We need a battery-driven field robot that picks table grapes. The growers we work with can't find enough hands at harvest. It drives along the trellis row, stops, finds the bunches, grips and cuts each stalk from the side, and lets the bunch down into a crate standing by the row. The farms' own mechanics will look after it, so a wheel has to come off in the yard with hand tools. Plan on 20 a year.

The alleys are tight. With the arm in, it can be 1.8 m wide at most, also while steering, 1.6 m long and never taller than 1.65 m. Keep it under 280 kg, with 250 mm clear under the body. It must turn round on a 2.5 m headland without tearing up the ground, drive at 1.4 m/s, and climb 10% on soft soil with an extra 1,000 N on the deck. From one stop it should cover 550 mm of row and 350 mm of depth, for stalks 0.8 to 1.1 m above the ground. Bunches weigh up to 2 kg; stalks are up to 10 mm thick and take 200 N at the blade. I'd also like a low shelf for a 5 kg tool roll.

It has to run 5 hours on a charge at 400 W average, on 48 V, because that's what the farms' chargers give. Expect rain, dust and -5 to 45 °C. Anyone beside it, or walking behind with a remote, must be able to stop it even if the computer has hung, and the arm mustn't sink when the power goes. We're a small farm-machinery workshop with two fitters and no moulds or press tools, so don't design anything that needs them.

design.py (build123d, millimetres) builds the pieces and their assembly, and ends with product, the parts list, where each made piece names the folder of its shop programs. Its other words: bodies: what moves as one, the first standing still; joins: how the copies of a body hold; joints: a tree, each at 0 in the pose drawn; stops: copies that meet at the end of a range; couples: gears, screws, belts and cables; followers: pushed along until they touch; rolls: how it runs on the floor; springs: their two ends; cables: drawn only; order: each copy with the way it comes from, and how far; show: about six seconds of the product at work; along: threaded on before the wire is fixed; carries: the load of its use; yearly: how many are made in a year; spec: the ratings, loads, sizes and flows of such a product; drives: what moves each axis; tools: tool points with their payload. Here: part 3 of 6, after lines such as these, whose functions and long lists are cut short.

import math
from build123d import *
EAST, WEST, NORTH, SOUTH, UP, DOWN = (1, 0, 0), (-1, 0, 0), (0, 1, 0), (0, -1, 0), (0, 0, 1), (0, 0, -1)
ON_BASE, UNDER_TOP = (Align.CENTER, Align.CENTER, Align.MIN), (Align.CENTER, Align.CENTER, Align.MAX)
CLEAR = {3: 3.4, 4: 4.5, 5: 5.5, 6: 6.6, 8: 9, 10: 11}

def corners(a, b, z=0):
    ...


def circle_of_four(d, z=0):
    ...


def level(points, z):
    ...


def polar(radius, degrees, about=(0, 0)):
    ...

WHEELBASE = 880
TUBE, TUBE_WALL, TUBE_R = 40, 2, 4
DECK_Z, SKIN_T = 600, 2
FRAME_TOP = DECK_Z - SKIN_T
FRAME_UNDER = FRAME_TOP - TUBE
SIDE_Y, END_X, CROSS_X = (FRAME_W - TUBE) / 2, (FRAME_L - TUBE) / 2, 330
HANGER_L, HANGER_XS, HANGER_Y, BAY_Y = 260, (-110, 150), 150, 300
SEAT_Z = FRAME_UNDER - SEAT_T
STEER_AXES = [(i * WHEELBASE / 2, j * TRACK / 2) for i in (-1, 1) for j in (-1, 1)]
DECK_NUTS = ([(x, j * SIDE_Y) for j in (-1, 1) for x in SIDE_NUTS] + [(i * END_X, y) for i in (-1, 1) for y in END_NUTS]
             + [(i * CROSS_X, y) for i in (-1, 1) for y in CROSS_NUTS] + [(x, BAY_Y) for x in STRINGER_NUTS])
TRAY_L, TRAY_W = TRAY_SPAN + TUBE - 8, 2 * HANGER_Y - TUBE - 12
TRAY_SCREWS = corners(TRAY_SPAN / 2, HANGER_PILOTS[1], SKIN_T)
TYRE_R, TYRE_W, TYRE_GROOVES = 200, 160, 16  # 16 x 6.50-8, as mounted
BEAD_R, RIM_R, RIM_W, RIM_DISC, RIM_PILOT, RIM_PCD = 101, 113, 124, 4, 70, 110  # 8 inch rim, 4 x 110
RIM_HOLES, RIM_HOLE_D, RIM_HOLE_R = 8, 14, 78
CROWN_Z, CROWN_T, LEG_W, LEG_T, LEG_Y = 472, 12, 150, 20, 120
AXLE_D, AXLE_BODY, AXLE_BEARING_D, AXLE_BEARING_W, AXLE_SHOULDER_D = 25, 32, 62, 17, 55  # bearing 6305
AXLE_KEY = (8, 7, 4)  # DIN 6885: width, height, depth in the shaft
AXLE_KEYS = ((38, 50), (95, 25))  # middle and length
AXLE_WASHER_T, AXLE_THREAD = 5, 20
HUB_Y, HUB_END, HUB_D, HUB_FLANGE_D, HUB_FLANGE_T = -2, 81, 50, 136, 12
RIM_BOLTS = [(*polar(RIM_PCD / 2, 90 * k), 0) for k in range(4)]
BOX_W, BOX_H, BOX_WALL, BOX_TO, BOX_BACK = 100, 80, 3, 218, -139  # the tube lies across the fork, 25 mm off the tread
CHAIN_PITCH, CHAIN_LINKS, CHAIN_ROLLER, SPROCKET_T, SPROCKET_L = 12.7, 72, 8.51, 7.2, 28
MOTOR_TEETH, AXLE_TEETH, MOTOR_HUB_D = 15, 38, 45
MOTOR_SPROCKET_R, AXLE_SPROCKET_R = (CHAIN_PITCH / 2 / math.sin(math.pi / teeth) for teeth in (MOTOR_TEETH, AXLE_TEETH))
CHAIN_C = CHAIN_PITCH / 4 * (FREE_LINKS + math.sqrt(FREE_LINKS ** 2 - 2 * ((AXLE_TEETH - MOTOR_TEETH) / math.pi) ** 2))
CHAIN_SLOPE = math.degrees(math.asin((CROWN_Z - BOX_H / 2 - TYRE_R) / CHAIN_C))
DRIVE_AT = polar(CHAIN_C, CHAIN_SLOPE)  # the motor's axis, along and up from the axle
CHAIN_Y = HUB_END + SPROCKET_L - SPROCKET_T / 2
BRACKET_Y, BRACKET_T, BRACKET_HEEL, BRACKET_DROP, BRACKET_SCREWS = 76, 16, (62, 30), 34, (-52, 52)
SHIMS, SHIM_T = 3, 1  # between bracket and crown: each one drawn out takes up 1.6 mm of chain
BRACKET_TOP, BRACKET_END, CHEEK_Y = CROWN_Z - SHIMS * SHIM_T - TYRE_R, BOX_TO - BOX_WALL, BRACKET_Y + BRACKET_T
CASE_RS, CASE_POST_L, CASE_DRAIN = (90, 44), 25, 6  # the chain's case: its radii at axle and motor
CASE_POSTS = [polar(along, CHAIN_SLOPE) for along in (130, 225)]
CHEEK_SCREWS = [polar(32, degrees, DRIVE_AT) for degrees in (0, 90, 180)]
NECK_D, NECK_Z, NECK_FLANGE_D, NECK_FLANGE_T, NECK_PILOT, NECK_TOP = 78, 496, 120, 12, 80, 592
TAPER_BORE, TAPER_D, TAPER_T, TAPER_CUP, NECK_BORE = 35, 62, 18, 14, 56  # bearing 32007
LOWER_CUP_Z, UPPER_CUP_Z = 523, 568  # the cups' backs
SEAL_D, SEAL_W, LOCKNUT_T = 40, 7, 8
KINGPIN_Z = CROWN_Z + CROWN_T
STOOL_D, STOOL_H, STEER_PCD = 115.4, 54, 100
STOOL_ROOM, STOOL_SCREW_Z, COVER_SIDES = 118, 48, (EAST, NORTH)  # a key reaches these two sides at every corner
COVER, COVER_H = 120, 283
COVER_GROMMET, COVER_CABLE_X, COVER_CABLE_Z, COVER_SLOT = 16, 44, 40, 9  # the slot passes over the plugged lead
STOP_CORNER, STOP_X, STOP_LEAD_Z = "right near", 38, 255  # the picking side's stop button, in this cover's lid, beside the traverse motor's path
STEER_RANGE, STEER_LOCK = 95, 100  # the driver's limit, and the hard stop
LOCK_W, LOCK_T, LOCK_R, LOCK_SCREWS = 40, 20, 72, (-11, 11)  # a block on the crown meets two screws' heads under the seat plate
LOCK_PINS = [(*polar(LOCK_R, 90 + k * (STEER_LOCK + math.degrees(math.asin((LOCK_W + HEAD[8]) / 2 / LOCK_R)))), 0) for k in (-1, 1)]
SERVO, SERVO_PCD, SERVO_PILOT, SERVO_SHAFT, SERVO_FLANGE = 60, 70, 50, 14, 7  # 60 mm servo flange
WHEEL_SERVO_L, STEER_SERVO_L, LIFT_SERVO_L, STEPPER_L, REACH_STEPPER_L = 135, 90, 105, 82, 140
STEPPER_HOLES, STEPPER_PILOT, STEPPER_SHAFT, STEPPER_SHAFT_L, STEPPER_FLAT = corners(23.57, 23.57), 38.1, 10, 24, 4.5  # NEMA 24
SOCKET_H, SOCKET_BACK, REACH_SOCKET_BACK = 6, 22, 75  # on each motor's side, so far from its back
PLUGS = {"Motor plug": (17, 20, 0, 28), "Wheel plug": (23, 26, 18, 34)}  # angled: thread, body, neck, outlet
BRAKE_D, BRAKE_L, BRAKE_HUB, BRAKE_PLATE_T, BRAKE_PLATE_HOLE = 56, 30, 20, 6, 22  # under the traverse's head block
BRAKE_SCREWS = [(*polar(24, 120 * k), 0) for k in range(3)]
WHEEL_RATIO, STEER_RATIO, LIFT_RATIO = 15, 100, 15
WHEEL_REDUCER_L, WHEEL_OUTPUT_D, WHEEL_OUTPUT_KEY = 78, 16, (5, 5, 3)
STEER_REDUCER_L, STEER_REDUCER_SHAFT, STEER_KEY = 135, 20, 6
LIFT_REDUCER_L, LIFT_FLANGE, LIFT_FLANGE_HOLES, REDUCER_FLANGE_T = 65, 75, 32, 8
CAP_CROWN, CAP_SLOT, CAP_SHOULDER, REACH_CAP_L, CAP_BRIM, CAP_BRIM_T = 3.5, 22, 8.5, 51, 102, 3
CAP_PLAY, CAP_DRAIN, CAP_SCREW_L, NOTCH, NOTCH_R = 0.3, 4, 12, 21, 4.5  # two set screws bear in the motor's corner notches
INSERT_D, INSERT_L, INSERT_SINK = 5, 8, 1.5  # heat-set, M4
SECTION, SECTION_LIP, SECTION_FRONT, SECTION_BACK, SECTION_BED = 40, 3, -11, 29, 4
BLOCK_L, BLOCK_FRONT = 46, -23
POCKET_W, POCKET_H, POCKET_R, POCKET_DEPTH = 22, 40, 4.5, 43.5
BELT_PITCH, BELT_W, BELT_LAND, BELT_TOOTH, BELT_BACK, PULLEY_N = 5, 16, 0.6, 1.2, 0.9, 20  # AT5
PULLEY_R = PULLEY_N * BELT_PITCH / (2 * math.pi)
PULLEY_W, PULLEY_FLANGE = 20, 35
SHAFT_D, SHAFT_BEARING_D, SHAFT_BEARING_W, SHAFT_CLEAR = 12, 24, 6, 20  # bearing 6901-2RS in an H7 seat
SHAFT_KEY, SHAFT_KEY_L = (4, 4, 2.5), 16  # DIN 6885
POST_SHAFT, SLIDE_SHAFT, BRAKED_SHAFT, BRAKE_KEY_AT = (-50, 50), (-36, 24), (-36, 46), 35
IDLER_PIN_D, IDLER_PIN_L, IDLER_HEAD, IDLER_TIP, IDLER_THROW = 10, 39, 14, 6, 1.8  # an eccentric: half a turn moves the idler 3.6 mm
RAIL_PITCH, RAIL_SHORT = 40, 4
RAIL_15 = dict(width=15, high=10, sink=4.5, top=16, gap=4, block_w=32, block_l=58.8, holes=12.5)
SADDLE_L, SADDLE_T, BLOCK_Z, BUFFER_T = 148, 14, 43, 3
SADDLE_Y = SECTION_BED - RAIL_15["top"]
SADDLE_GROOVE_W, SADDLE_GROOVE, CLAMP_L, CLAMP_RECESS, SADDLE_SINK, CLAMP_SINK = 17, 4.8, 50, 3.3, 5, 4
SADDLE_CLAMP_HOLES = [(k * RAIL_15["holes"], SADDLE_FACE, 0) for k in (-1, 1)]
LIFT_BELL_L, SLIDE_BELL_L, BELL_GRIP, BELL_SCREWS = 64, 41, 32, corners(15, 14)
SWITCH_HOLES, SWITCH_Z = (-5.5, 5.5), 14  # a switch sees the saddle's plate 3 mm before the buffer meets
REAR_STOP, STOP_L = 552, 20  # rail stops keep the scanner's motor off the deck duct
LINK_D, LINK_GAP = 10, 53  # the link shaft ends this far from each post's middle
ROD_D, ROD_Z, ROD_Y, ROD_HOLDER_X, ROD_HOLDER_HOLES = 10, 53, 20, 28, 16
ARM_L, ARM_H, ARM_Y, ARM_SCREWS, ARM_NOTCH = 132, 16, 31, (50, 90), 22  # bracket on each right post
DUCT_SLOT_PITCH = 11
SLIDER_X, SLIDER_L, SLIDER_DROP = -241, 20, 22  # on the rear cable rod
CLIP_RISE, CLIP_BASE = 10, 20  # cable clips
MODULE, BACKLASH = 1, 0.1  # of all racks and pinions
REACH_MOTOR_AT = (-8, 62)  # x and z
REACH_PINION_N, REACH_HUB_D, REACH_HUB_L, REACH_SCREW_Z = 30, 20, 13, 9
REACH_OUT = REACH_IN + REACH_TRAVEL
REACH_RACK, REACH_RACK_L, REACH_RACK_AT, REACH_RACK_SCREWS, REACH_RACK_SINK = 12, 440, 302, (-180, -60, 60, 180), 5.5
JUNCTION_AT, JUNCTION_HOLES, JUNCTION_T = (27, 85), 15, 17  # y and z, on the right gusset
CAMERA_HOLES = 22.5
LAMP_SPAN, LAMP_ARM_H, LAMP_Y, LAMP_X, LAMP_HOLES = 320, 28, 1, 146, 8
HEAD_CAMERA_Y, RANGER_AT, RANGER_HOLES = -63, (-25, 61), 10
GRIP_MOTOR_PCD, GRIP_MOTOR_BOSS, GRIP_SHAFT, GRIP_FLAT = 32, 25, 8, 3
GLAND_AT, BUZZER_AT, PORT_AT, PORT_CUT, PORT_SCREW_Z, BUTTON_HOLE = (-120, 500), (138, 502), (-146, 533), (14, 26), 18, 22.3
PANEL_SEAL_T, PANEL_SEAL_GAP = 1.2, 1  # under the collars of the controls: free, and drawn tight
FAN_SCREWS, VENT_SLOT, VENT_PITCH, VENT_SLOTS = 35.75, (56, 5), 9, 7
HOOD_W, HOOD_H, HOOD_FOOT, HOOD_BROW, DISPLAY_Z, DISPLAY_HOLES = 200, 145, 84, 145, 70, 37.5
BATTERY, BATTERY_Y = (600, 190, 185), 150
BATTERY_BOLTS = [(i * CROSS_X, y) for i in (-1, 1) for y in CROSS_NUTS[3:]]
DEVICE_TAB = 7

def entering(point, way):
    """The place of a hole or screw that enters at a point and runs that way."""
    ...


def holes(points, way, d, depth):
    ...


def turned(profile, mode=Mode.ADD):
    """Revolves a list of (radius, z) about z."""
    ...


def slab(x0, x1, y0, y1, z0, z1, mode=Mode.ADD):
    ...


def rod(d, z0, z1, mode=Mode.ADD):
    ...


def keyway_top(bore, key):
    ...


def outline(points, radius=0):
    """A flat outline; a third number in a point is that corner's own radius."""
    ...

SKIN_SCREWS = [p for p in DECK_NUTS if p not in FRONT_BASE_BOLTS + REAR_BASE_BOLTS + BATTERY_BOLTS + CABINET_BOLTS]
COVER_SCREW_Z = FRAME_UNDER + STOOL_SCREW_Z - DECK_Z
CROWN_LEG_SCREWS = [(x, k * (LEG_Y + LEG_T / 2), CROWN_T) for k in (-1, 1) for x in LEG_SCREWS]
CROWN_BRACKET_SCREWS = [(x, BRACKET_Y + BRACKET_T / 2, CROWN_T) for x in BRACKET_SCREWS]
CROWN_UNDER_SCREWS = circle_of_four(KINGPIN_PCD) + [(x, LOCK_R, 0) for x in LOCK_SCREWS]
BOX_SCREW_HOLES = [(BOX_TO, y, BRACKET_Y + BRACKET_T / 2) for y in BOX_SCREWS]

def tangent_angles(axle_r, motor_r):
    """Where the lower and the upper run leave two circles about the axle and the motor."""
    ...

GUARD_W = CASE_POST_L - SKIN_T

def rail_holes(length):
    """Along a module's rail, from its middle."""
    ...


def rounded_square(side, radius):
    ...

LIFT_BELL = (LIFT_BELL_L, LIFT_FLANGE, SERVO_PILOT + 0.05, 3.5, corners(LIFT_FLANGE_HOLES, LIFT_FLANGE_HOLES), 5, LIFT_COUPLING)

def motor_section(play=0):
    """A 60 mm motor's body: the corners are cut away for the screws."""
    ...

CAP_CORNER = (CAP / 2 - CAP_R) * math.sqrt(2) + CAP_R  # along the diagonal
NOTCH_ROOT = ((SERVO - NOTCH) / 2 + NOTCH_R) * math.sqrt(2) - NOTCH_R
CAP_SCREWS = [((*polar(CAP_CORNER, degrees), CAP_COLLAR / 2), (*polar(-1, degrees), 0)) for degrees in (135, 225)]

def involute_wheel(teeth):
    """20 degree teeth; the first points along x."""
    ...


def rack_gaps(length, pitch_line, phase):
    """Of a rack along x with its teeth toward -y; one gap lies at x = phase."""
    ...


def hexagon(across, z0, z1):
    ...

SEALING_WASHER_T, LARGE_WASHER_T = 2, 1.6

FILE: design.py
def make_cable_clip(d):
    """Its base on z = 0, the cable along x."""
    with BuildPart() as clip:
        Box(CLIP_BASE, CLIP_BASE, 1.5, align=ON_BASE)
        Box(8, 0.6 * d, CLIP_RISE, align=ON_BASE)
        with Locations((0, 0, CLIP_RISE)):
            Cylinder(d / 2 + 1.8, 8, rotation=(0, 90, 0))
            Cylinder(d / 2, CLIP_BASE, rotation=(0, 90, 0), mode=Mode.SUBTRACT)
    return clip.part


def make_cable_slider():
    """The rod along x; the cable's eye hangs toward -y."""
    with BuildPart() as slider:
        slab(-SLIDER_L / 2, SLIDER_L / 2, -SLIDER_DROP - 8, 12, -9, 9)
        fillet(slider.edges().filter_by(Axis.X), 5)
        holes([(-SLIDER_L / 2, 0, 0)], EAST, ROD_D + 0.3, SLIDER_L)
        holes([(0, -SLIDER_DROP, 9)], DOWN, 6, 18)
    return slider.part


def make_buffer():
    with BuildPart() as buffer:
        Cone(3.35, 4, BUFFER_T, align=UNDER_TOP)
    return buffer.part


def raceway(land, width):
    return [(land, 0.3 * width), (land - 0.1 * width, 0.4 * width), (land - 0.1 * width, 0.6 * width), (land, 0.7 * width)]


def make_inner_ring(bore, outside, width):
    r, land, edge = bore / 2, (bore + 0.32 * (outside - bore)) / 2, 0.025 * bore
    with BuildPart() as part:
        turned([(r + edge, 0), (land, 0), *raceway(land, width), (land, width), (r + edge, width), (r, width - edge), (r, edge)])
    return part.part


def make_outer_ring(bore, outside, width):
    """With its balls and the seals, which lie 0.3 below the faces."""
    inner, land = (bore + 0.32 * (outside - bore)) / 2 + 0.03, outside / 2 - 0.1 * (outside - bore)
    with BuildPart() as part:
        turned([(inner, 0.3), (land, 0.3), (land, 0), (outside / 2, 0), (outside / 2, width), (land, width), (land, width - 0.3), (inner, width - 0.3),
                *raceway(inner, width)[::-1]])
    return part.part


def make_taper_cup():
    with BuildPart() as cup:
        turned([(25.6, 0), (TAPER_D / 2 - 0.8, 0), (TAPER_D / 2, 0.8), (TAPER_D / 2, TAPER_CUP), (29.6, TAPER_CUP)])
    return cup.part


def make_taper_cone():
    """With its rollers as one body."""
    with BuildPart() as cone:
        turned([(TAPER_BORE / 2, 0), (22, 0), (22, 1.4), (25.96, 1.4), (29.56, TAPER_CUP), (25, TAPER_CUP + 1.5), (25, TAPER_T), (TAPER_BORE / 2 + 0.8, TAPER_T),
                (TAPER_BORE / 2, TAPER_T - 0.8)])
    return cone.part


def make_shaft_seal():
    r, out = SEAL_D / 2, TAPER_D / 2
    with BuildPart() as seal:
        turned([(r + 1.5, 0), (out, 0), (out, SEAL_W), (out - 3, SEAL_W), (out - 3, 2), (r + 3, 2), (r + 2.5, 6.5), (r + 1.5, 6.5), (r, 5)])
    return seal.part


def make_lock_nut():
    with BuildPart() as nut:
        turned([(TAPER_BORE / 2, 0), (22, 0), (26, 2), (26, LOCKNUT_T), (TAPER_BORE / 2, LOCKNUT_T)])
        with PolarLocations(26, 4):
            Box(4, 5, 2 * LOCKNUT_T, mode=Mode.SUBTRACT)
    return nut.part


def tyre_half(crown, shoulder, wall, bead):
    """Half of a tyre's section as points (radius, z): crown, shoulder, widest point, bead."""
    return [(crown, 0), (crown - 4, 0.55 * shoulder[1]), shoulder, (shoulder[0] - 14, wall[1] - 2), wall, (bead[0] + 18, wall[1] - 6), bead]


def tyre_body(half, inner):
    with BuildSketch(Plane.XZ) as section:
        with BuildLine():
            skin = Spline(*[(r, -z) for r, z in half[:0:-1]], *half)
            Polyline(skin @ 1, (inner, half[-1][1]), (inner, -half[-1][1]), skin @ 0)
        make_face()
    return section.sketch


def make_tyre():
    w = TYRE_W / 2
    with BuildPart() as lugs:
        revolve(tyre_body(tyre_half(TYRE_R, (183, w - 13), (152, w), (RIM_R, RIM_W / 2)), BEAD_R), Axis.Z)
    with BuildPart() as grooves:
        for side in (-1, 1):
            for k in range(TYRE_GROOVES):
                with Locations(Rot(0, 0, 360 * (k + side / 4) / TYRE_GROOVES) * Pos(TYRE_R + 8, 0, side * 52) * Rot(0, -side * 19, 0) * Rot(side * 25, 0, 0)):
                    Box(46, 17, 112)
    with BuildPart() as tyre:
        add(lugs.part)
        add(grooves.part, mode=Mode.SUBTRACT)
        revolve(tyre_body(tyre_half(TYRE_R - 24, (162, w - 27), (141, w - 8), (RIM_R - 4, RIM_W / 2 - 9)), BEAD_R - 1), Axis.Z, mode=Mode.SUBTRACT)
    return tyre.part


def make_rim():
    w, t, well = RIM_W / 2, 2.5, BEAD_R - 9
    outside = [(well, 22), (BEAD_R, 34), (BEAD_R, w), (RIM_R - 1, w), (RIM_R + 1, w + 4)]
    inside = [(RIM_R - 1, w + 6), (RIM_R - 3, w + t), (BEAD_R - t, w + t), (BEAD_R - t, 35), (well - t, 23), (well - t, RIM_DISC / 2),
              (RIM_PILOT / 2 + 0.6, RIM_DISC / 2), (RIM_PILOT / 2, RIM_DISC / 2 - 0.6)]
    with BuildPart() as rim:
        turned(outside + inside + [(r, -z) for r, z in (outside + inside)[::-1]])
        holes(level(RIM_BOLTS, -RIM_DISC / 2), UP, CLEAR[10], RIM_DISC)
        with PolarLocations(RIM_HOLE_R, RIM_HOLES):
            Cylinder(RIM_HOLE_D / 2, RIM_DISC, mode=Mode.SUBTRACT)
        with Locations(entering((0, well + 3, -28), (0, 1, 1))):  # the valve
            Cylinder(4, 28, align=ON_BASE)
    return rim.part


def make_sprocket(teeth, radius, hub, bore, key):
    """Teeth about z = 0, hub toward +z; a roller's seat and the keyway lie on +x."""
    seat = CHAIN_ROLLER / 2 + 0.04
    with BuildPart() as sprocket:
        rod(2 * radius + 4.5, -SPROCKET_T / 2, SPROCKET_T / 2)
        with BuildSketch():
            with PolarLocations(radius, teeth):
                Circle(seat)
                Polygon((-0.42 * seat, 0.9 * seat), (-0.42 * seat, -0.9 * seat), (3, -seat - 2.1), (3, seat + 2.1), align=None)
        extrude(amount=SPROCKET_T, both=True, mode=Mode.SUBTRACT)
        rod(hub, 0, SPROCKET_L - SPROCKET_T / 2)
        rod(bore, -SPROCKET_L, SPROCKET_L, Mode.SUBTRACT)
        slab(0, keyway_top(bore, key), -key[0] / 2, key[0] / 2, -SPROCKET_L, SPROCKET_L, Mode.SUBTRACT)
    return sprocket.part


CHAIN_LOWER, CHAIN_UPPER = tangent_angles(AXLE_SPROCKET_R, MOTOR_SPROCKET_R)
MOTOR_WRAP, AXLE_WRAP = MOTOR_TEETH * (CHAIN_UPPER - CHAIN_LOWER) / 360, AXLE_TEETH * (1 - (CHAIN_UPPER - CHAIN_LOWER) / 360)  # in links
CHAIN_RUN = (CHAIN_LINKS - MOTOR_WRAP - AXLE_WRAP) / 2
CHAIN_START = AXLE_TEETH * (CHAIN_LOWER + 90) / 360  # from the pin under the axle to the lower run
MOTOR_PHASE = CHAIN_LOWER - 360 * (CHAIN_START + CHAIN_RUN) / MOTOR_TEETH  # of a roller's seat on the motor's sprocket


def chain_pin(link):
    """Counted anticlockwise from the pin under the axle."""
    def along_run(angle, share):
        return polar(AXLE_SPROCKET_R + (MOTOR_SPROCKET_R - AXLE_SPROCKET_R) * share, angle, polar(CHAIN_C * share, CHAIN_SLOPE))

    past = (link - CHAIN_START) % CHAIN_LINKS
    if past < CHAIN_RUN:
        return along_run(CHAIN_LOWER, past / CHAIN_RUN)
    if past < CHAIN_RUN + MOTOR_WRAP:
        return polar(MOTOR_SPROCKET_R, MOTOR_PHASE + 360 * link / MOTOR_TEETH, DRIVE_AT)
    if past < CHAIN_LINKS - AXLE_WRAP:
        return along_run(CHAIN_UPPER, (CHAIN_LINKS - AXLE_WRAP - past) / CHAIN_RUN)
    return polar(AXLE_SPROCKET_R, CHAIN_LOWER - 360 * (CHAIN_LINKS - past) / AXLE_TEETH)


def make_chain():  # inner and outer plates as one
    pins = [chain_pin(link) for link in range(CHAIN_LINKS)]
    with BuildPart() as chain:
        with BuildSketch(Plane.XY.offset(-7.25), Plane.XY.offset(3.9)):
            with Locations(*pins):
                Circle(5.9)
            with Locations(*[Location(((a + c) / 2, (b + d) / 2, 0), math.degrees(math.atan2(d - b, c - a))) for (a, b), (c, d) in zip(pins, pins[1:] + pins[:1])]):
                Rectangle(CHAIN_PITCH / 2, 8)
        extrude(amount=3.35)
        with Locations(*pins):
            Cylinder(CHAIN_ROLLER / 2, 8)
    return chain.part


def socket_at(length, back=SOCKET_BACK):
    return SERVO / 2 + SOCKET_H, 0, back - length


def motor_case(length, pilot, shaft, screws, size, plug, back=SOCKET_BACK):
    """Flange face on z = 0, body toward -z, with the room for its rotor; the socket stands on the +x side."""
    thread = PLUGS[plug][0]
    with BuildPart() as case:
        extrude(motor_section(), -length)
        extrude(rounded_square(SERVO, 4), -SERVO_FLANGE)
        rod(pilot, 0, 3 if pilot == SERVO_PILOT else 1.6)
        with Locations(entering(socket_at(length, back), WEST)):
            Cylinder(thread / 2 + 1.5, SOCKET_H, align=UNDER_TOP)
        holes([socket_at(length, back)], WEST, thread, SOCKET_H + 1)
        holes(screws, DOWN, CLEAR[size], SERVO_FLANGE)
        rod(shaft + 0.1, 3, 10 - length, Mode.SUBTRACT)
        rod(37, -12, -12 - length * 0.4, Mode.SUBTRACT)
    return case.part


def make_plug(name):  # with its coupling nut as one
    """It seats on z = 0; the lead leaves toward +x."""
    thread, body, neck, outlet = PLUGS[name]
    with BuildPart() as plug:
        rod(body, 0, neck + body)
        fillet(plug.edges().group_by(Axis.Z)[-1], 0.8)
        rod(thread, -SOCKET_H, 0)
        with Locations(entering((0, 0, neck + body / 2), WEST)):
            Cylinder(body / 2 - 1, outlet, align=ON_BASE)
    return plug.part


def motor_rotor(length, shaft, reach, flat=0):
    with BuildPart() as rotor:
        rod(shaft, 10.1 - length, reach)
        rod(36, -12.1, -11.9 - length * 0.4)
        if flat:
            slab(flat, shaft, -shaft, shaft, 4, reach, Mode.SUBTRACT)
    return rotor.part


def make_servo_stator(length, plug="Motor plug"):
    return motor_case(length, SERVO_PILOT, SERVO_SHAFT, circle_of_four(SERVO_PCD), 5, plug)


def make_servo_rotor(length):
    return motor_rotor(length, SERVO_SHAFT, 30)


def make_stepper_stator(length, back=SOCKET_BACK):
    return motor_case(length, STEPPER_PILOT, STEPPER_SHAFT, STEPPER_HOLES, 4, "Motor plug", back)


def make_stepper_rotor(length, flat=0):
    return motor_rotor(length, STEPPER_SHAFT, STEPPER_SHAFT_L, flat)


def make_brake_body():  # with its springs and armature as one
    with BuildPart() as body:
        rod(BRAKE_D, 0, BRAKE_L)
        chamfer(body.edges().group_by(Axis.Z)[-1], 0.6)
        rod(BRAKE_HUB + 0.2, 0, BRAKE_L - 6, Mode.SUBTRACT)
        rod(40.2, 2.9, 8.1, Mode.SUBTRACT)
        holes(BRAKE_SCREWS, UP, CLEAR[3], BRAKE_L)
    return body.part


def make_brake_rotor():
    with BuildPart() as rotor:
        rod(BRAKE_HUB, 1, 18)
        rod(40, 3, 8)
        rod(SHAFT_D + 0.03, 0, BRAKE_L, Mode.SUBTRACT)
        slab(0, keyway_top(SHAFT_D, SHAFT_KEY), -SHAFT_KEY[0] / 2, SHAFT_KEY[0] / 2, 0, BRAKE_L, Mode.SUBTRACT)
    return rotor.part


REACH_RACK_THREADS, REACH_RACK_THREAD = [(x, REACH_RACK - MODULE, 0) for x in REACH_RACK_SCREWS], 7


def make_reach_rack():
    """Along x, which runs toward the beam's tail; its pitch line is the x axis."""
    with BuildPart() as rack:
        slab(-REACH_RACK_L / 2, REACH_RACK_L / 2, -MODULE, REACH_RACK - MODULE, -REACH_RACK / 2, REACH_RACK / 2)
        extrude(rack_gaps(REACH_RACK_L, 0, REACH_OUT - REACH_MOTOR_AT[1] - REACH_RACK_AT), REACH_RACK, both=True, mode=Mode.SUBTRACT)
        holes(REACH_RACK_THREADS, SOUTH, 4, REACH_RACK_THREAD)
    return rack.part


def make_reach_pinion():
    with BuildPart() as pinion:
        rod(REACH_HUB_D, 0, REACH_HUB_L)
        extrude(Pos(0, 0, REACH_HUB_L) * involute_wheel(REACH_PINION_N), REACH_RACK)
        rod(STEPPER_SHAFT + 0.02, 0, REACH_HUB_L + REACH_RACK, Mode.SUBTRACT)
        holes([(REACH_HUB_D / 2, 0, REACH_SCREW_Z)], WEST, 5, REACH_HUB_D / 2)
    return pinion.part


def make_reducer_input():
    """The clamp hub with the sun gear's stub, in the frame of the motor that drives it."""
    with BuildPart() as hub:
        rod(26, 5, 33)
        rod(10, 33, 50)
        rod(SERVO_SHAFT, 5, 31, Mode.SUBTRACT)
        slab(0, 13, -0.5, 0.5, 5, 20, Mode.SUBTRACT)
    return hub.part


def motor_adapter(length):
    """What a reducer offers to its motor, in that motor's frame."""
    with BuildPart() as adapter:
        extrude(rounded_square(SERVO, 7), length)
    with BuildPart() as room:
        turned([(0, 0), (SERVO_PILOT / 2, 0), (SERVO_PILOT / 2, 4), (13.1, 4), (13.1, 33.1), (5.1, 33.1), (5.1, 41), (0, 41)])
        with Locations(*circle_of_four(SERVO_PCD)):
            Cylinder(2.5, 12, align=ON_BASE)
    return adapter.part, room.part


def inline_reducer(length, flange, body, pilot, pilot_l, shaft, screws, hole, flange_t=REDUCER_FLANGE_T):
    """Output face on z = 0, the motor at z = -length."""
    adapter, room = motor_adapter(16)
    with BuildPart() as housing:
        extrude(rounded_square(flange, 8), -flange_t)
        rod(body, 14 - length, 0)
        rod(pilot, 0, pilot_l)
        holes(screws, DOWN, hole, flange_t)
        with Locations((0, 0, -length)):
            add(adapter)
            add(room, mode=Mode.SUBTRACT)
        rod(shaft + 0.1, 41 - length, pilot_l, Mode.SUBTRACT)
        rod(0.7 * body + 0.2, 40.9 - length, -9.9, Mode.SUBTRACT)
    return housing.part


def reducer_output(length, body, shaft, reach, key=None):
    with BuildPart() as output:
        rod(0.7 * body, 41 - length, -10)
        rod(10.2, 41 - length, 50.2 - length, Mode.SUBTRACT)
        rod(shaft, -10, reach)
        if key:
            slab(0, shaft / 2 + 2.5, -key / 2, key / 2, reach - 31, reach - 6)
    return output.part


def make_steering_reducer():
    return inline_reducer(STEER_REDUCER_L, 85, 80, NECK_PILOT - 0.04, 5, STEER_REDUCER_SHAFT, circle_of_four(STEER_PCD), CLEAR[6])


def make_steering_output():
    return reducer_output(STEER_REDUCER_L, 80, STEER_REDUCER_SHAFT, 50, STEER_KEY)


def make_lift_reducer():
    return inline_reducer(LIFT_REDUCER_L, LIFT_FLANGE, 54, SERVO_PILOT, 3, SERVO_SHAFT, LIFT_BELL[4], CLEAR[5])


def make_lift_output():
    return reducer_output(LIFT_REDUCER_L, 54, SERVO_SHAFT, 30)


WHEEL_OUTPUT_L = HUB_END + SPROCKET_L - BRACKET_Y


def make_wheel_reducer():
    return inline_reducer(WHEEL_REDUCER_L, SERVO + 2, SERVO, SERVO_PILOT, 3, 20, circle_of_four(SERVO_PCD), 5, 12)


def make_wheel_output():
    with BuildPart() as output:
        add(reducer_output(WHEEL_REDUCER_L, SERVO, 20, HUB_END - BRACKET_Y))
        rod(WHEEL_OUTPUT_D, 0, WHEEL_OUTPUT_L - 0.5)
        slab(0, WHEEL_OUTPUT_D / 2 + 2, -WHEEL_OUTPUT_KEY[0] / 2, WHEEL_OUTPUT_KEY[0] / 2, 7, WHEEL_OUTPUT_L - 3)
        holes([(0, 0, WHEEL_OUTPUT_L)], DOWN, 5, 13)
    return output.part


def make_coupling(outside, length, bores):  # hubs, spider and clamp screws as one
    """Clamp hubs on two shafts, about z = 0; the first bore is on the -z side."""
    with BuildPart() as coupling:
        rod(outside, -length / 2, length / 2)
        turned([(outside / 2 - 1, -2), (outside, -2), (outside, 2), (outside / 2 - 1, 2)], Mode.SUBTRACT)
        for k, bore in zip((-1, 1), bores):
            rod(bore, 0, k * length / 2, Mode.SUBTRACT)
            slab(0, outside, -0.5, 0.5, k * 4, k * length / 2, Mode.SUBTRACT)
    return coupling.part


def make_rail(size, length, screws):
    """Along z, its underside on y = 0 and its top toward -y."""
    w, high = size["width"] / 2, size["high"]
    half = [(w, 0), (w, 4.2 - high), (w - 1.2, 3 - high), (w, 1.8 - high), (w, -high)]
    with BuildPart() as rail:
        extrude(outline(half + [(-x, y) for x, y in half[::-1]]), length / 2, both=True)
        holes([(0, -high, z) for z in screws], NORTH, 3.5, high)
        holes([(0, -high, z) for z in screws], NORTH, 6, size["sink"])
    return rail.part


def make_module_rail(length):
    return make_rail(RAIL_15, length - RAIL_SHORT, rail_holes(length))


def make_rail_block(size):
    w, high, out = size["width"] / 2 + 0.04, size["high"], size["block_w"] / 2
    half = [(out, -size["top"]), (out, -size["gap"]), (w, -size["gap"]), (w, 4.2 - high), (w - 1.2, 3 - high), (w, 1.8 - high), (w, -high - 0.3)]
    with BuildPart() as block:
        extrude(outline(half + [(-x, y) for x, y in half[::-1]]), size["block_l"] / 2, both=True)
        holes([(x, -size["top"], z) for x, z, _ in corners(size["holes"], size["holes"])], NORTH, 3, 4)
    return block.part


def belt_point(centres, along, height):
    """The point that lies so far along the pitch line from the front of the drive pulley, and so far outside it."""
    r, wrap = PULLEY_R + height, math.pi * PULLEY_R
    lap, along = divmod(along, wrap + centres)
    x, y = (r * math.sin(along / PULLEY_R), r * math.cos(along / PULLEY_R)) if along < wrap else (wrap - along, -r)
    return (-centres - x, -y) if lap else (x, y)


def make_belt(length):
    centres = length + BLOCK_L
    tooth = [(-1.8, -BELT_LAND), (-1.25, -BELT_LAND - BELT_TOOTH), (1.25, -BELT_LAND - BELT_TOOTH), (1.8, -BELT_LAND)]
    inside = [(*belt_point(centres, (k + 0.5) * BELT_PITCH + u, h), 0) for k in range(round(2 * centres / BELT_PITCH) + PULLEY_N) for u, h in tooth]
    with BuildSketch() as back:
        with Locations((-centres / 2, 0)):
            SlotCenterToCenter(centres, 2 * (PULLEY_R + BELT_BACK - 0.02))
    with BuildPart() as belt:
        extrude(Face(back.wire(), [Wire.make_polygon(inside)]).moved(Pos(0, 0, -BELT_W / 2)), BELT_W, dir=UP, clean=False)
    return belt.part


def pulley_flanges(root):
    face = BELT_W / 2 + 0.5
    for k in (-1, 1):
        rod(PULLEY_FLANGE, k * face, k * PULLEY_W / 2)
    rod(2 * root, -face, face)

def make_pulley():
    top = PULLEY_R - BELT_LAND
    with BuildPart() as pulley:
        pulley_flanges(top)
        with BuildSketch():
            with PolarLocations(top, PULLEY_N, start_angle=180 / PULLEY_N):
                Polygon((-1.35, -1.15), (0.2, -1.95), (0.2, 1.95), (-1.35, 1.15), align=None)
        extrude(amount=BELT_W / 2 + 0.5, both=True, mode=Mode.SUBTRACT)
        rod(SHAFT_D + 0.02, -PULLEY_W, PULLEY_W, Mode.SUBTRACT)
        slab(0, keyway_top(SHAFT_D, SHAFT_KEY), -SHAFT_KEY[0] / 2, SHAFT_KEY[0] / 2, -PULLEY_W, PULLEY_W, Mode.SUBTRACT)
    return pulley.part


def make_idler_roller():
    with BuildPart() as roller:
        pulley_flanges(PULLEY_R - BELT_LAND - BELT_TOOTH - 0.03)
        rod(14.06, -PULLEY_W, PULLEY_W, Mode.SUBTRACT)
        rod(19.06, -8.05, 8.05, Mode.SUBTRACT)
    return roller.part


def make_idler_sleeve():
    with BuildPart() as sleeve:
        rod(14, 0.2 - POCKET_W / 2, POCKET_W / 2 - 0.2)
        rod(19, -8, 8)
        rod(IDLER_PIN_D + 0.04, -POCKET_W, POCKET_W, Mode.SUBTRACT)
    return sleeve.part


def make_belt_clamp():
    """In the saddle's frame: its ribs stand between the belt's teeth."""
    land = SADDLE_Y - CLAMP_RECESS
    with BuildPart() as clamp:
        slab(-16, 16, land, SADDLE_Y, -CLAMP_L / 2, CLAMP_L / 2)
        with BuildSketch(Plane.YZ):
            with GridLocations(1, BELT_PITCH, 1, CLAMP_L // BELT_PITCH):
                Polygon((land, -1.85), (land + BELT_TOOTH + 0.05, -1.27), (land + BELT_TOOTH + 0.05, 1.27), (land, 1.85), align=None)
        extrude(amount=SADDLE_GROOVE_W / 2, both=True, mode=Mode.SUBTRACT)
        holes([(x, land, 0) for x, _, _ in SADDLE_CLAMP_HOLES], NORTH, 3, CLAMP_RECESS)
    return clamp.part


def boxed(size, radius=0, through=(), tapped=(), screw=3):
    """A unit in a plain case, its back on z = 0."""
    with BuildPart() as case:
        Box(*size, align=ON_BASE)
        if radius:
            fillet(case.edges().filter_by(Axis.Z), radius)
        if through:
            holes(level(through, 0), UP, CLEAR[screw], size[2])
        if tapped:
            holes(level(tapped, 0), UP, screw, 8)
    return case.part


def with_lenses(case, depth, lenses, d):
    with BuildPart() as camera:
        add(case)
        holes([(x, 0, depth) for x in lenses], DOWN, d, 1.5)
    return camera.part


def pair(x):
    return [(-x, 0, 0), (x, 0, 0)]


def make_home_switch():
    return boxed((20, 20, 17), 2, through=pair(SWITCH_HOLES[1]))


def make_depth_camera():
    return with_lenses(boxed((86, 26, 25), 9, tapped=pair(CAMERA_HOLES)), 25, (-28, -8, 12, 28), 10)


def make_scanner_camera():
    return with_lenses(boxed((62, 34, 40), 6, tapped=pair(CAMERA_HOLES)), 40, (-19, 0, 19), 13)


def make_range_finder():
    return with_lenses(boxed((34, 22, 22), 4, tapped=pair(RANGER_HOLES)), 22, (-7, 7), 10)


TOP_BOX_RISE = 15


def make_top_box(lens, way):
    with BuildPart() as box:
        add(boxed((66, 45, 36), 3))
        holes([lens], way, 16, 1.5)
        holes([(x, -TOP_BOX_RISE, 0) for x, _, _ in pair((ARM_SCREWS[1] - ARM_SCREWS[0]) / 2)], UP, 4, 8)
    return box.part


def make_stop_receiver():
    return make_top_box((0, 0, 36), DOWN)


def make_row_camera():
    """It looks along the row, toward +x; the robot drives that way, and turns on the spot to come back."""
    return make_top_box((33, 9, 22), WEST)


def make_junction_box():
    return boxed((46, 34, JUNCTION_T), 5, through=pair(JUNCTION_HOLES), screw=5)


def make_lamp_bracket():  # without its clamp screw
    with BuildPart() as bracket:
        slab(-15, 15, -28, 28, 0, 34)
        slab(-15, 15, -14, 14, 8, 34, Mode.SUBTRACT)
        holes(pair(LAMP_HOLES), UP, 3, 8)
    return bracket.part


def make_lamp():
    with BuildPart() as lamp:
        slab(-12, 12, -14, 14, 9, 32)
        holes([(0, 0, 32)], DOWN, 19, 2)
    return lamp.part


def make_rod_holder():  # without its clamp screw
    """SK10 shaft support: foot on z = 0, the rod along x."""
    with BuildPart() as holder:
        slab(-7, 7, -21, 21, 0, 6)
        slab(-7, 7, -9, 9, 0, 33)
        holes([(-7, 0, ROD_Y)], EAST, ROD_D, 14)
        slab(-7, 7, -0.5, 0.5, ROD_Y, 33, Mode.SUBTRACT)
        holes([(0, k * ROD_HOLDER_HOLES, 0) for k in (-1, 1)], UP, 5.5, 6)
    return holder.part


def make_duct(length, wide, high):
    """Slotted wiring duct with its lid, along x, its base on z = 0."""
    with BuildPart() as duct:
        slab(-length / 2, length / 2, -wide / 2, wide / 2, 0, high)
        slab(-length / 2, length / 2, 1.5 - wide / 2, wide / 2 - 1.5, 1.5, high - 1.5, Mode.SUBTRACT)
        with Locations((0, 0, high / 2)):
            with GridLocations(DUCT_SLOT_PITCH, 1, length // DUCT_SLOT_PITCH - 1, 1):
                Box(5, wide, 0.62 * high, mode=Mode.SUBTRACT)
    return duct.part


DECK_DUCT, DECK_DUCT_AT, POST_DUCT, POST_DUCT_Z = (648, 40, 60), (-76, -86), (590, 30, 35), 950


def make_grip_gearbox():
    with BuildPart() as box:
        rod(42, -50, 0)
        chamfer(box.edges(), 0.4)
        with BuildSketch(Plane.XY.offset(-9), Plane.XY.offset(-48)):
            Circle(21)
            Circle(20.6, mode=Mode.SUBTRACT)
        extrude(amount=0.5, mode=Mode.SUBTRACT)
        rod(GRIP_MOTOR_BOSS, 0, 2.5)
        holes(circle_of_four(GRIP_MOTOR_PCD), DOWN, 4, 8)
        rod(GRIP_SHAFT + 0.2, -8, 8, Mode.SUBTRACT)
    return box.part


def make_grip_motor():
    d, front, end = 41.8, -50, -117
    with BuildPart() as motor:
        rod(d, end, front)
        fillet(motor.edges().group_by(Axis.Z)[0], 0.03 * d)
        rod(d + 0.16, end + 0.15 * (front - end), end + 0.75 * (front - end))
        rod(0.9 * d, end - 14, end)  # encoder under its cap
        with Locations((0, -0.2 * d, end - 16)):
            Box(15, 5, 5)
        with Locations((0, -0.2 * d, end - 17)):
            Box(13, 3.6, 4, mode=Mode.SUBTRACT)
    return motor.part


def make_grip_motor_shaft():
    with BuildPart() as shaft:
        rod(GRIP_SHAFT, -8, 22)
        chamfer(shaft.edges().group_by(Axis.Z)[-1], 0.4)
        slab(GRIP_FLAT, GRIP_SHAFT, -4, 4, 6, 22, Mode.SUBTRACT)
    return shaft.part


def make_device(size):
    """A unit for the panel: a foot with two screw tabs, the case, and its raised front."""
    wide, high, deep = size
    with BuildPart() as device:
        slab(-wide / 2, wide / 2, -high / 2 - 2 * DEVICE_TAB, high / 2 + 2 * DEVICE_TAB, 0, 2)
        slab(-wide / 2, wide / 2, -high / 2, high / 2, 0, deep - 10)
        slab(-0.4 * wide, 0.4 * wide, -0.4 * high, 0.4 * high, 0, deep)
        holes([(0, k * (high / 2 + DEVICE_TAB), 0) for k in (-1, 1)], UP, CLEAR[4], 2)
    return device.part


def make_battery():
    long, wide, high = BATTERY
    with BuildPart() as battery:
        Box(long, wide, high, align=ON_BASE)
        fillet(battery.edges().group_by(Axis.Z)[-1], 6)
        slab(-CROSS_X - 15, CROSS_X + 15, 10 - wide / 2, wide / 2 - 10, 0, 4)
        holes([(x, y - BATTERY_Y, 0) for x, y in BATTERY_BOLTS], UP, 9, 4)
        with Locations((-long / 2, 0, 0.7 * high)):
            Cylinder(16, 24, rotation=(0, 90, 0))  # charging socket under its cap
    return battery.part


def make_panel_unit(head, rise):
    """A 22 mm control: its collar seats on z = 0 and its contacts lie behind."""
    with BuildPart() as unit:
        turned([(0, -45), (10, -45), (10, -13), (11, -13), (11, 0), (15, 0), (15, 0.3 * rise), (9, 0.3 * rise), (9, 0.5 * rise), (head / 2, 0.5 * rise),
                (head / 2, 0.8 * rise), (head / 3, rise), (0, rise)])
    return unit.part


def make_panel_nut():
    with BuildPart() as nut:
        hexagon(27, 0, 5)
        rod(22, 0, 5, Mode.SUBTRACT)
    return nut.part


def make_service_port():
    with BuildPart() as port:
        Box(PORT_CUT[0] + 4, 2 * PORT_SCREW_Z + 8, 6, align=ON_BASE)
        Box(PORT_CUT[0] - 1, PORT_CUT[1] - 1, 22, align=UNDER_TOP)
        holes([(0, k * PORT_SCREW_Z, 0) for k in (-1, 1)], UP, 3, 5)
    return port.part


def make_fan():  # without its blades
    with BuildPart() as fan:
        extrude(rounded_square(80, 4), 25)
        turned([(17, 3), (38, 3), (38, 25), (17, 25)], Mode.SUBTRACT)  # the filter mat lies in the first 3 mm
        holes(corners(FAN_SCREWS, FAN_SCREWS), UP, 4, 25)
    return fan.part


def make_rail_stop():  # without its clamp screw
    """In the module's frame: it clamps the rail and its two horns stand beside the belt."""
    w, rail = SECTION / 2 - SECTION_LIP - 0.5, RAIL_15["width"] / 2
    with BuildPart() as stop:
        slab(-w, w, SECTION_FRONT - 1, SECTION_BED, -STOP_L, 0)
        for k in (-1, 1):
            slab(k * (BELT_W / 2 + 1.5), k * SECTION / 2, BLOCK_FRONT, SECTION_FRONT - 0.5, -STOP_L, 0)
        slab(-rail, rail, SECTION_BED - RAIL_15["high"], SECTION_BED, -STOP_L, 0, Mode.SUBTRACT)
    return stop.part


def make_display():
    with BuildPart() as display:
        add(boxed((180, 120, 32), 5, tapped=corners(DISPLAY_HOLES, DISPLAY_HOLES), screw=4))
        slab(-77, 77, -44, 44, 31, 32, Mode.SUBTRACT)
    return display.part


# ======== Where each copy goes, and in what order

PLACES, BODIES = {}, {"chassis": []}
JOINS, JOINTS, COUPLES, DRIVES, STOPS = [], [], [], [], []
SCREW_KINDS = {"Cap screw": "ISO4762", "Button screw": "ISO7380", "Sunk screw": "ISO10642", "Cap screw with thread lock": "ISO4762",
               "Button screw with thread lock": "ISO7380", "Sunk screw with thread lock": "ISO10642", "Set screw": "ISO4026", "Set screw with thread lock": "ISO4026"}


def frame(origin=(0, 0, 0), z=UP, x=EAST):
    return Plane(origin=origin, x_dir=x, z_dir=z).location


def facing_front(origin=(0, 0, 0)):
    """For plates that face the crop: x along the row, y up, z forward."""
    return frame(origin, SOUTH)


def facing_the_middle(y):
    return Rot(0, 0, 0 if y < 0 else 180)


def against(way):
    return tuple(-v for v in way)


class Bench:
    """A sub-assembly: where it ends up in the robot, the body that it moves with, and its steps."""

    def __init__(self, name, place, body, steps=None):
        self.name, self.place, self.body, self.steps = name, place, body, [] if steps is None else steps

    def at(self, place=Location(), body=None):
        return Bench(self.name, self.place * place, body or self.body, self.steps)

    def aside(self, name, place=Location(), body=None):
        return Bench(name, self.place * place, body or self.body)

    def point(self, point=(0, 0, 0)):
        return [round(v, 3) for v in (self.place * Pos(*point)).position]

    def way(self, way):
        return [round(b - a, 3) for a, b in zip(self.point(), self.point(way))]

    def copy(self, piece, place=Location(), body=None):
        PLACES.setdefault(piece, []).append(self.place * (place if isinstance(place, Location) else Pos(*place)))
        name = f"{piece}-{len(PLACES[piece])}"
        BODIES.setdefault(body or self.body, []).append(name)
        return name

    def step(self, names, source, travel):
        self.steps.append({"put": names, "from": self.way(source), "travel": travel} if source else {"put": names})
        return names

    def put(self, piece, place=Location(), source=None, travel=30, body=None):
        return self.step([self.copy(piece, place, body)], source, travel)[0]

    def many(self, piece, places, source, travel):
        return self.step([self.copy(piece, place) for place in places], source, travel)

    def screws(self, piece, points, way, sunk=0, travel=None):
        places = [entering(Vector(p) + Vector(way) * sunk, way) for p in points]
        return self.many(piece, places, against(way), travel or int(piece.rpartition("x")[2]) + max(sunk, 0) + 2)

    def wind(self, piece, place, how):
        self.steps.append({"put": [name := self.copy(piece, place)], "in_place": how})
        return name

    def fit(self, other, source=None, travel=30):
        self.steps.append({"group": other.name, "steps": other.steps})
        self.step(["@" + other.name], source, travel)

    def hinge(self, name, on, point=(0, 0, 0), axis=UP, **more):
        JOINTS.append({"name": name, "type": "hinge", "on": on, "moves": name, "at": self.point(point), "axis": self.way(axis), **more})

    def slide(self, name, on, span, axis=UP, **more):
        JOINTS.append({"name": name, "type": "slide", "on": on, "moves": name, "at": self.point(), "axis": self.way(axis), "range": list(span), **more})


def join(how, first, *others):
    JOINS.extend([first, other, how] for other in others)


def grommet(bench, piece, place, sheet):
    """place lies on the sheet's inner face."""
    join("snap", bench.at(place).put(piece, (0, 0, SKIN_T), UP, 8), sheet)


def clip(bench, d, on, point, normal, along, travel=60):
    """Bonded to a face of the copy on; gives the middle of its eye."""
    join("glue", bench.put(f"Cable clip {d}", frame(point, normal, along), normal, travel), on)
    return bench.point(Vector(point) + Vector(normal) * CLIP_RISE)


def fit_cap(drive, piece, place, travel):
    cap = drive.aside(drive.name + " cap", place)
    shell = cap.put(piece)
    for point, way in CAP_SCREWS:
        join("press", cap.put("Insert", entering(Vector(point) + Vector(way) * INSERT_SINK, way), against(way), 12), shell)  # melted in with a hot tip
    drive.fit(cap, UP, travel)
    cap = drive.at(place)
    tip = NOTCH_ROOT + NOTCH_R - math.sqrt(NOTCH_R ** 2 - (0.38 * 4) ** 2)  # where the screw's point meets the notch
    for point, way in CAP_SCREWS:
        cap.screws(f"Set screw M4x{CAP_SCREW_L}", [point], way, CAP_CORNER - tip - CAP_SCREW_L)


def key(bench, size, length, shaft_d, middle):
    return bench.put(f"Key {size[0]}x{size[1]}x{length}", frame((shaft_d / 2 - size[2], 0, middle), EAST, UP), EAST, 10)


def ball_bearing(bench, name, place, source, shaft, turning):
    """Both rings in one step, the outer on the bench's body and the inner on the turning one."""
    _, inner = bench.step([bench.copy(name + " outer ring", place), bench.copy(name + " inner ring", place, turning)], source, 40)
    join("press", inner, shaft)


def servo(bench, name, label, output_joint, output, hub, ratio):
    """A servo on its reducer, in the motor's frame; its rotor follows the reducer's output."""
    rotor_body = label + " rotor"
    stator, rotor = bench.step([bench.copy(name + " stator"), bench.copy(name + " rotor", body=rotor_body)], DOWN, 35)
    bench.screws("Cap screw M5x16", circle_of_four(SERVO_PCD, -SERVO_FLANGE), UP)
    join("clamp", hub, rotor)
    bench.hinge(rotor_body, bench.body)
    COUPLES.append({"follows": rotor_body, "drive": output_joint, "ratio": ratio, "between": [hub, output], "unit": True})
    return [stator, rotor]


def plug_in(motor, length, outlet=UP, piece="Motor plug", back=SOCKET_BACK):
    """In the motor's frame, once its cap or box is on; gives a bench on the plug's outlet, with the lead along x."""
    _, body, neck, reach = PLUGS[piece]
    seat = motor.at(frame(socket_at(length, back), EAST, outlet))
    seat.put(piece, source=UP, travel=10 + neck)
    return seat.at(Pos(reach, 0, neck + body / 2))


def reducer(bench, name, motor_frame, label, output_body, source, travel):
    return bench.step([bench.copy(name + " housing"), bench.copy(name + " output", body=output_body), bench.copy(name + " input", motor_frame, label + " rotor")], source, travel)


# ---- Chassis

robot = Bench("robot", Location(), "chassis")
weldment = robot.aside("frame weldment")
tubes = weldment.at(Pos(0, 0, FRAME_TOP - TUBE / 2))
ACROSS = Rot(0, 0, 90)
sides = [tubes.put("Side tube", Pos(0, -SIDE_Y, 0))]
crosses = tubes.many("Cross tube", [Pos(k * CROSS_X, 0, 0) * ACROSS for k in (-1, 1)], UP, 50)
stringers = tubes.many("Stringer", [(0, y, 0) for y in (-HANGER_Y, HANGER_Y, BAY_Y)], UP, 50)
bays = tubes.many("Bay tube", [(i * WHEELBASE / 2, j * BAY_Y, 0) for i in (-1, 1) for j in (-1, 1)], UP, 50)
ends = tubes.many("End tube", [Rot(0, 0, a) * Pos(0, -END_X, 0) for a in (-90, 90)], UP, 50)
sides.append(tubes.put("Side tube", Rot(0, 0, 180) * Pos(0, -SIDE_Y, 0), NORTH, 50))
seats = weldment.many("Seat plate", [Pos(x, y, SEAT_Z) * facing_the_middle(y) for x, y in STEER_AXES], DOWN, 20)
HANGER_Z = FRAME_UNDER - HANGER_L + TUBE / 2
hangers = weldment.many("Hanger tube", [frame((x, j * HANGER_Y, FRAME_UNDER - HANGER_L / 2), (0, -j, 0), UP) for x in HANGER_XS for j in (-1, 1)], DOWN, 20)
sills = weldment.many("Hanger tube", [Pos(x, 0, HANGER_Z) * ACROSS for x in HANGER_XS], DOWN, 50)
arms = weldment.many("Hanger tube", [frame((HANGER_XS[1] + (TUBE + HANGER_L) / 2, j * HANGER_Y, HANGER_Z), DOWN) for j in (-1, 1)], EAST, 20)
tool_bar = weldment.put("Hanger tube", frame((HANGER_XS[1] + HANGER_L, 0, HANGER_Z), DOWN, NORTH), DOWN, 50)
for side in sides:  # MIG fillets all round
    join("weld", side, *crosses, *ends)
for k, (cross, end) in enumerate(zip(crosses, ends)):
    join("weld", cross, *stringers, *bays[2 * k:2 * k + 2], *seats[2 * k:2 * k + 2])
    join("weld", end, *bays[2 * k:2 * k + 2], *seats[2 * k:2 * k + 2])
    join("weld", sills[k], *hangers[2 * k:2 * k + 2])
    join("weld", stringers[k], *hangers[k::2])
    join("weld", arms[k], hangers[2 + k], tool_bar)
robot.fit(weldment)
for (x, y), nut in zip(DECK_NUTS, robot.many("Rivet nut", level(DECK_NUTS, FRAME_TOP), UP, 20)):  # upset behind the tube's wall with a setting tool
    join("crimp", nut, sides[y > 0] if abs(y) == SIDE_Y else ends[x > 0] if abs(x) == END_X else crosses[x > 0] if abs(x) == CROSS_X else stringers[2])
tray = robot.at(Pos(sum(HANGER_XS) / 2, 0, HANGER_Z + TUBE / 2))
tray.put("Tray", source=WEST, travel=TRAY_L + 10)
tray.screws("Tapping screw", TRAY_SCREWS, DOWN, travel=15)


# ---- Wheel modules

CORNERS, COVERS = {}, {}  # by corner: its wheel's joint, its tyre and its steering motor's bench; its cover's bench
OUTLETS = {}  # by joint: its motor's plug


def wheel_module(corner, x, y):
    steer, wheel, drive = f"{corner} steer", f"{corner} wheel", f"{corner} sprocket"
    hand = 1 if x * y > 0 else -1  # each motor lies toward the middle of the wheelbase
    unit = robot.aside(f"{corner} module", Pos(x, y, 0) * facing_the_middle(y))
    fork, deck = unit.at(body=steer), robot.at(unit.place)
    unit.hinge(steer, "chassis", (0, 0, KINGPIN_Z), range=[-STEER_RANGE, STEER_RANGE])

    def flat(middle, thickness=0):
        """The place of a piece that is drawn about the axle."""
        return frame((0, middle + hand * thickness / 2, TYRE_R), (0, -hand, 0), (hand, 0, 0))

    def lying(points, across):
        return [(hand * p[0], across, TYRE_R + p[1]) for p in points]

    housing = unit.put("Steering housing", (0, 0, NECK_Z))
    lower, upper = frame((0, 0, LOWER_CUP_Z), DOWN), frame((0, 0, UPPER_CUP_Z))
    lower_cup, lower_cone = unit.step([unit.copy("Steering bearing cup", lower), fork.copy("Steering bearing cone", lower)], DOWN, 40)
    seal = unit.put("Steering seal", (0, 0, NECK_Z + 1), DOWN, 15)
    shaft = fork.put("Steering shaft", (0, 0, KINGPIN_Z), DOWN, 120)
    upper_cup, upper_cone = unit.step([unit.copy("Steering bearing cup", upper), fork.copy("Steering bearing cone", upper)], UP, 40)
    fork.put("Lock nut", (0, 0, UPPER_CUP_Z + TAPER_T), UP, 20)
    join("press", housing, lower_cup, upper_cup, seal)
    join("press", shaft, lower_cone, upper_cone)

    crown = fork.at(Pos(0, 0, CROWN_Z))
    crown.put("Crown", source=DOWN, travel=10)
    crown.put("Steering stop", (0, LOCK_R, CROWN_T), NORTH, 30)
    crown.screws("Sunk screw with thread lock M8x20", CROWN_UNDER_SCREWS[:4], UP)
    crown.screws("Sunk screw with thread lock M8x30", CROWN_UNDER_SCREWS[4:], UP)

    gear = fork.aside(f"{corner} wheel drive")
    gear.put("Reducer bracket", flat(BRACKET_Y + BRACKET_T / 2, BRACKET_T))
    flange, motor_frame = gear.at(frame(*lying([DRIVE_AT], BRACKET_Y), NORTH, (hand, 0, 0))), Pos(0, 0, -WHEEL_REDUCER_L)
    turning = flange.at(Rot(0, 0, -hand * MOTOR_PHASE), drive)
    _, output, hub = flange.step([flange.copy("Wheel reducer housing"), turning.copy("Wheel reducer output"),
                                  flange.copy("Wheel reducer input", motor_frame, wheel + " rotor")], DOWN, 45)
    flange.screws("Button screw with thread lock M5x25", circle_of_four(SERVO_PCD, BRACKET_T), DOWN)
    motor = servo(flange.at(motor_frame), "Wheel servo", wheel, drive, output, hub, WHEEL_RATIO)
    cheek = gear.aside(f"{corner} cheek")
    join("press", cheek.put("Chain cheek", flat(CHEEK_Y + SKIN_T / 2, SKIN_T)),
         *cheek.many("Case standoff", [frame(p, NORTH) for p in lying(CASE_POSTS, CHEEK_Y)], SOUTH, 30))  # self-clinching
    gear.fit(cheek, NORTH, 30)
    gear.screws("Button screw with thread lock M4x10", lying(CHEEK_SCREWS, CHEEK_Y + SKIN_T), SOUTH)
    top_sprocket = turning.put("Motor sprocket", frame((0, 0, CHAIN_Y - BRACKET_Y), DOWN), UP, 35)
    turning.put("Sprocket washer", (0, 0, WHEEL_OUTPUT_L), UP, 5)
    turning.screws("Button screw with thread lock M5x12", [(0, 0, WHEEL_OUTPUT_L + LARGE_WASHER_T)], DOWN)
    flange.hinge(drive, steer)
    for k in range(SHIMS):
        gear.put("Chain shim", (0, BRACKET_Y + BRACKET_T / 2, TYRE_R + BRACKET_TOP + k * SHIM_T), UP, 10)
    fork.fit(gear, DOWN, 20)
    crown.screws("Sunk screw with thread lock M8x30", CROWN_BRACKET_SCREWS, DOWN)

    box = fork.aside(f"{corner} motor box", frame((0, 0, TYRE_R + DRIVE_AT[1]), NORTH, (hand, 0, 0)))
    join("weld", box.put("Motor box"), box.put("Box end", (0, 0, BOX_BACK - SKIN_T), DOWN, 10))
    fork.fit(box, SOUTH, CHEEK_Y - BOX_BACK + 5)
    box = fork.at(unit.place.inverse() * box.place)
    box.screws("Button screw with thread lock M5x12", BOX_SCREW_HOLES, WEST)
    OUTLETS[wheel] = plug_in(box.at(Pos(DRIVE_AT[0], 0, BRACKET_Y) * motor_frame), WHEEL_SERVO_L, (0, hand, 0), "Wheel plug")

    axle_frame = frame((0, 0, TYRE_R), NORTH, DOWN)
    live = fork.aside(f"{corner} live axle", axle_frame, wheel)
    axle = live.put("Axle")
    join("press", axle, key(live, AXLE_KEY, AXLE_KEYS[0][1], AXLE_D, AXLE_KEYS[0][0]))
    live.put("Hub", source=UP, travel=140)
    _, tyre = live.step([live.copy("Rim"), live.copy("Tyre")], DOWN, 220)
    live.screws("Wheel bolt", level(RIM_BOLTS, HUB_Y), UP, travel=35)
    live.many("Wheel nut", level(RIM_BOLTS, HUB_Y + RIM_DISC + HUB_FLANGE_T), UP, 20)
    join("press", axle, key(live, AXLE_KEY, AXLE_KEYS[1][1], AXLE_D, AXLE_KEYS[1][0]))
    fork.fit(live, SOUTH, 280)
    axle_end = fork.at(axle_frame, wheel)
    sprocket = axle_end.put("Axle sprocket", frame((0, 0, CHAIN_Y), DOWN), UP, 60)
    axle_end.put("Axle spacer", (0, 0, HUB_END + SPROCKET_L), UP, 30)
    fork.hinge(wheel, steer, (0, 0, TYRE_R), NORTH if y < 0 else SOUTH)
    chain = fork.wind("Chain", flat(CHAIN_Y), "wound")
    case, cover_y = fork.aside(f"{corner} chain case"), CHEEK_Y + CASE_POST_L
    join("weld", case.put("Chain guard", flat(cover_y - GUARD_W / 2, GUARD_W)), case.put("Chain cover", flat(cover_y + SKIN_T / 2, SKIN_T), NORTH, 10))
    fork.fit(case, NORTH, 50)
    fork.screws("Button screw with thread lock M5x10", lying(CASE_POSTS, cover_y + SKIN_T), SOUTH)
    for k in (-1, 1):
        end = fork.at(frame((0, k * LEG_Y, TYRE_R), (0, k, 0), (-k, 0, 0)))
        _, inner = end.step([end.copy("Axle bearing outer ring"), end.copy("Axle bearing inner ring", body=wheel)], UP, 25)
        join("press", inner, axle)
        end.at(body=wheel).put("Axle washer", (0, 0, AXLE_BEARING_W), UP, 5)
        end.at(body=wheel).screws("Button screw with thread lock M8x20", [(0, 0, AXLE_BEARING_W + AXLE_WASHER_T)], DOWN)
        end.put("Fork leg", source=UP, travel=30)
        crown.screws("Sunk screw with thread lock M8x30", [p for p in CROWN_LEG_SCREWS if p[1] * k > 0], DOWN)
    COUPLES.append({"follows": drive, "drive": wheel, "between": [top_sprocket, sprocket], "belt": chain})
    DRIVES.append({"joint": wheel, "by": motor, "rated": 44, "peak": 80, "speed": 450, "brake": True})

    deck.screws("Cap screw M8x20", level(LOCK_PINS, SEAT_Z), UP)
    deck.many("Stop nut", level(LOCK_PINS, FRAME_UNDER), UP, 20)
    robot.fit(unit, DOWN, 60)
    deck.put("Motor stool", (0, 0, FRAME_UNDER), UP, 60)
    head = deck.at(frame((0, 0, FRAME_UNDER + STOOL_H), DOWN))
    motor_frame = Pos(0, 0, -STEER_REDUCER_L)
    _, output, hub = reducer(head, "Steering reducer", motor_frame, steer, steer, DOWN, 60)
    head.screws("Cap screw M6x80", circle_of_four(STEER_PCD, -REDUCER_FLANGE_T), UP)
    motor = servo(head.at(motor_frame), "Steering servo", steer, steer, output, hub, -STEER_RATIO)
    DRIVES.append({"joint": steer, "by": motor, "rated": 55, "peak": 74, "speed": 60})  # the driver's limit, for the reducer's 75
    CORNERS[corner] = (wheel, tyre, head.at(motor_frame))


for corner, (x, y) in zip(("left near", "left far", "right near", "right far"), STEER_AXES):
    wheel_module(corner, x, y)

robot.put("Deck skin", (0, 0, FRAME_TOP), UP, 260)
robot.screws("Button screw with thread lock M6x16", level(SKIN_SCREWS, DECK_Z), DOWN)
for corner, (x, y) in zip(CORNERS, STEER_AXES):
    cover = robot.aside(f"{corner} cover", Pos(x, y, DECK_Z) * facing_the_middle(y))
    stops = corner == STOP_CORNER
    join("weld", sleeve := cover.put("Button cover" if stops else "Steering cover"), cover.put("Button lid" if stops else "Cover lid", (0, 0, COVER_H), UP, 10))
    if stops:
        button = cover.at(Pos(STOP_X, 0, COVER_H + SKIN_T))
        button.put("Panel seal", source=UP, travel=10)
        button.put("Emergency stop button", (0, 0, PANEL_SEAL_GAP), UP, 50)
        button.put("Panel nut", frame((0, 0, -SKIN_T), DOWN), DOWN, COVER_H)
        grommet(cover, "Grommet 6", frame((STOP_X, COVER / 2 - SKIN_T, STOP_LEAD_Z), NORTH), sleeve)
    COVERS[corner], OUTLETS[corner + " steer"] = cover, plug_in(CORNERS[corner][2], STEER_SERVO_L)
    robot.fit(cover, UP, 260)
    grommet(robot.at(cover.place), "Grommet 8", frame((COVER_CABLE_X, COVER / 2 - SKIN_T, COVER_CABLE_Z), NORTH), sleeve)
    for side in COVER_SIDES:
        robot.at(cover.place).screws("Button screw with thread lock M5x10", [(side[0] * COVER / 2, side[1] * COVER / 2, COVER_SCREW_Z)], against(side))


# ---- Belt modules

LINK_JOINT = (POST_SHAFT[1] + LINK_GAP) / 2
SLIDE_CAP_TOP, LIFT_CAP_TOP = SLIDE_BELL_L + STEPPER_L + CAP_CROWN, LIFT_BELL_L + LIFT_REDUCER_L + LIFT_SERVO_L + CAP_CROWN
MODULES = {}  # of each stepper's axis
SHAFT_FRAME = frame(z=EAST, x=UP)
SADDLE_END = BUFFER_T + SADDLE_L / 2  # from a stop to the saddle's middle


def drive_frame(side):
    return frame((side * SECTION / 2, 0, 0), (side, 0, 0), UP)
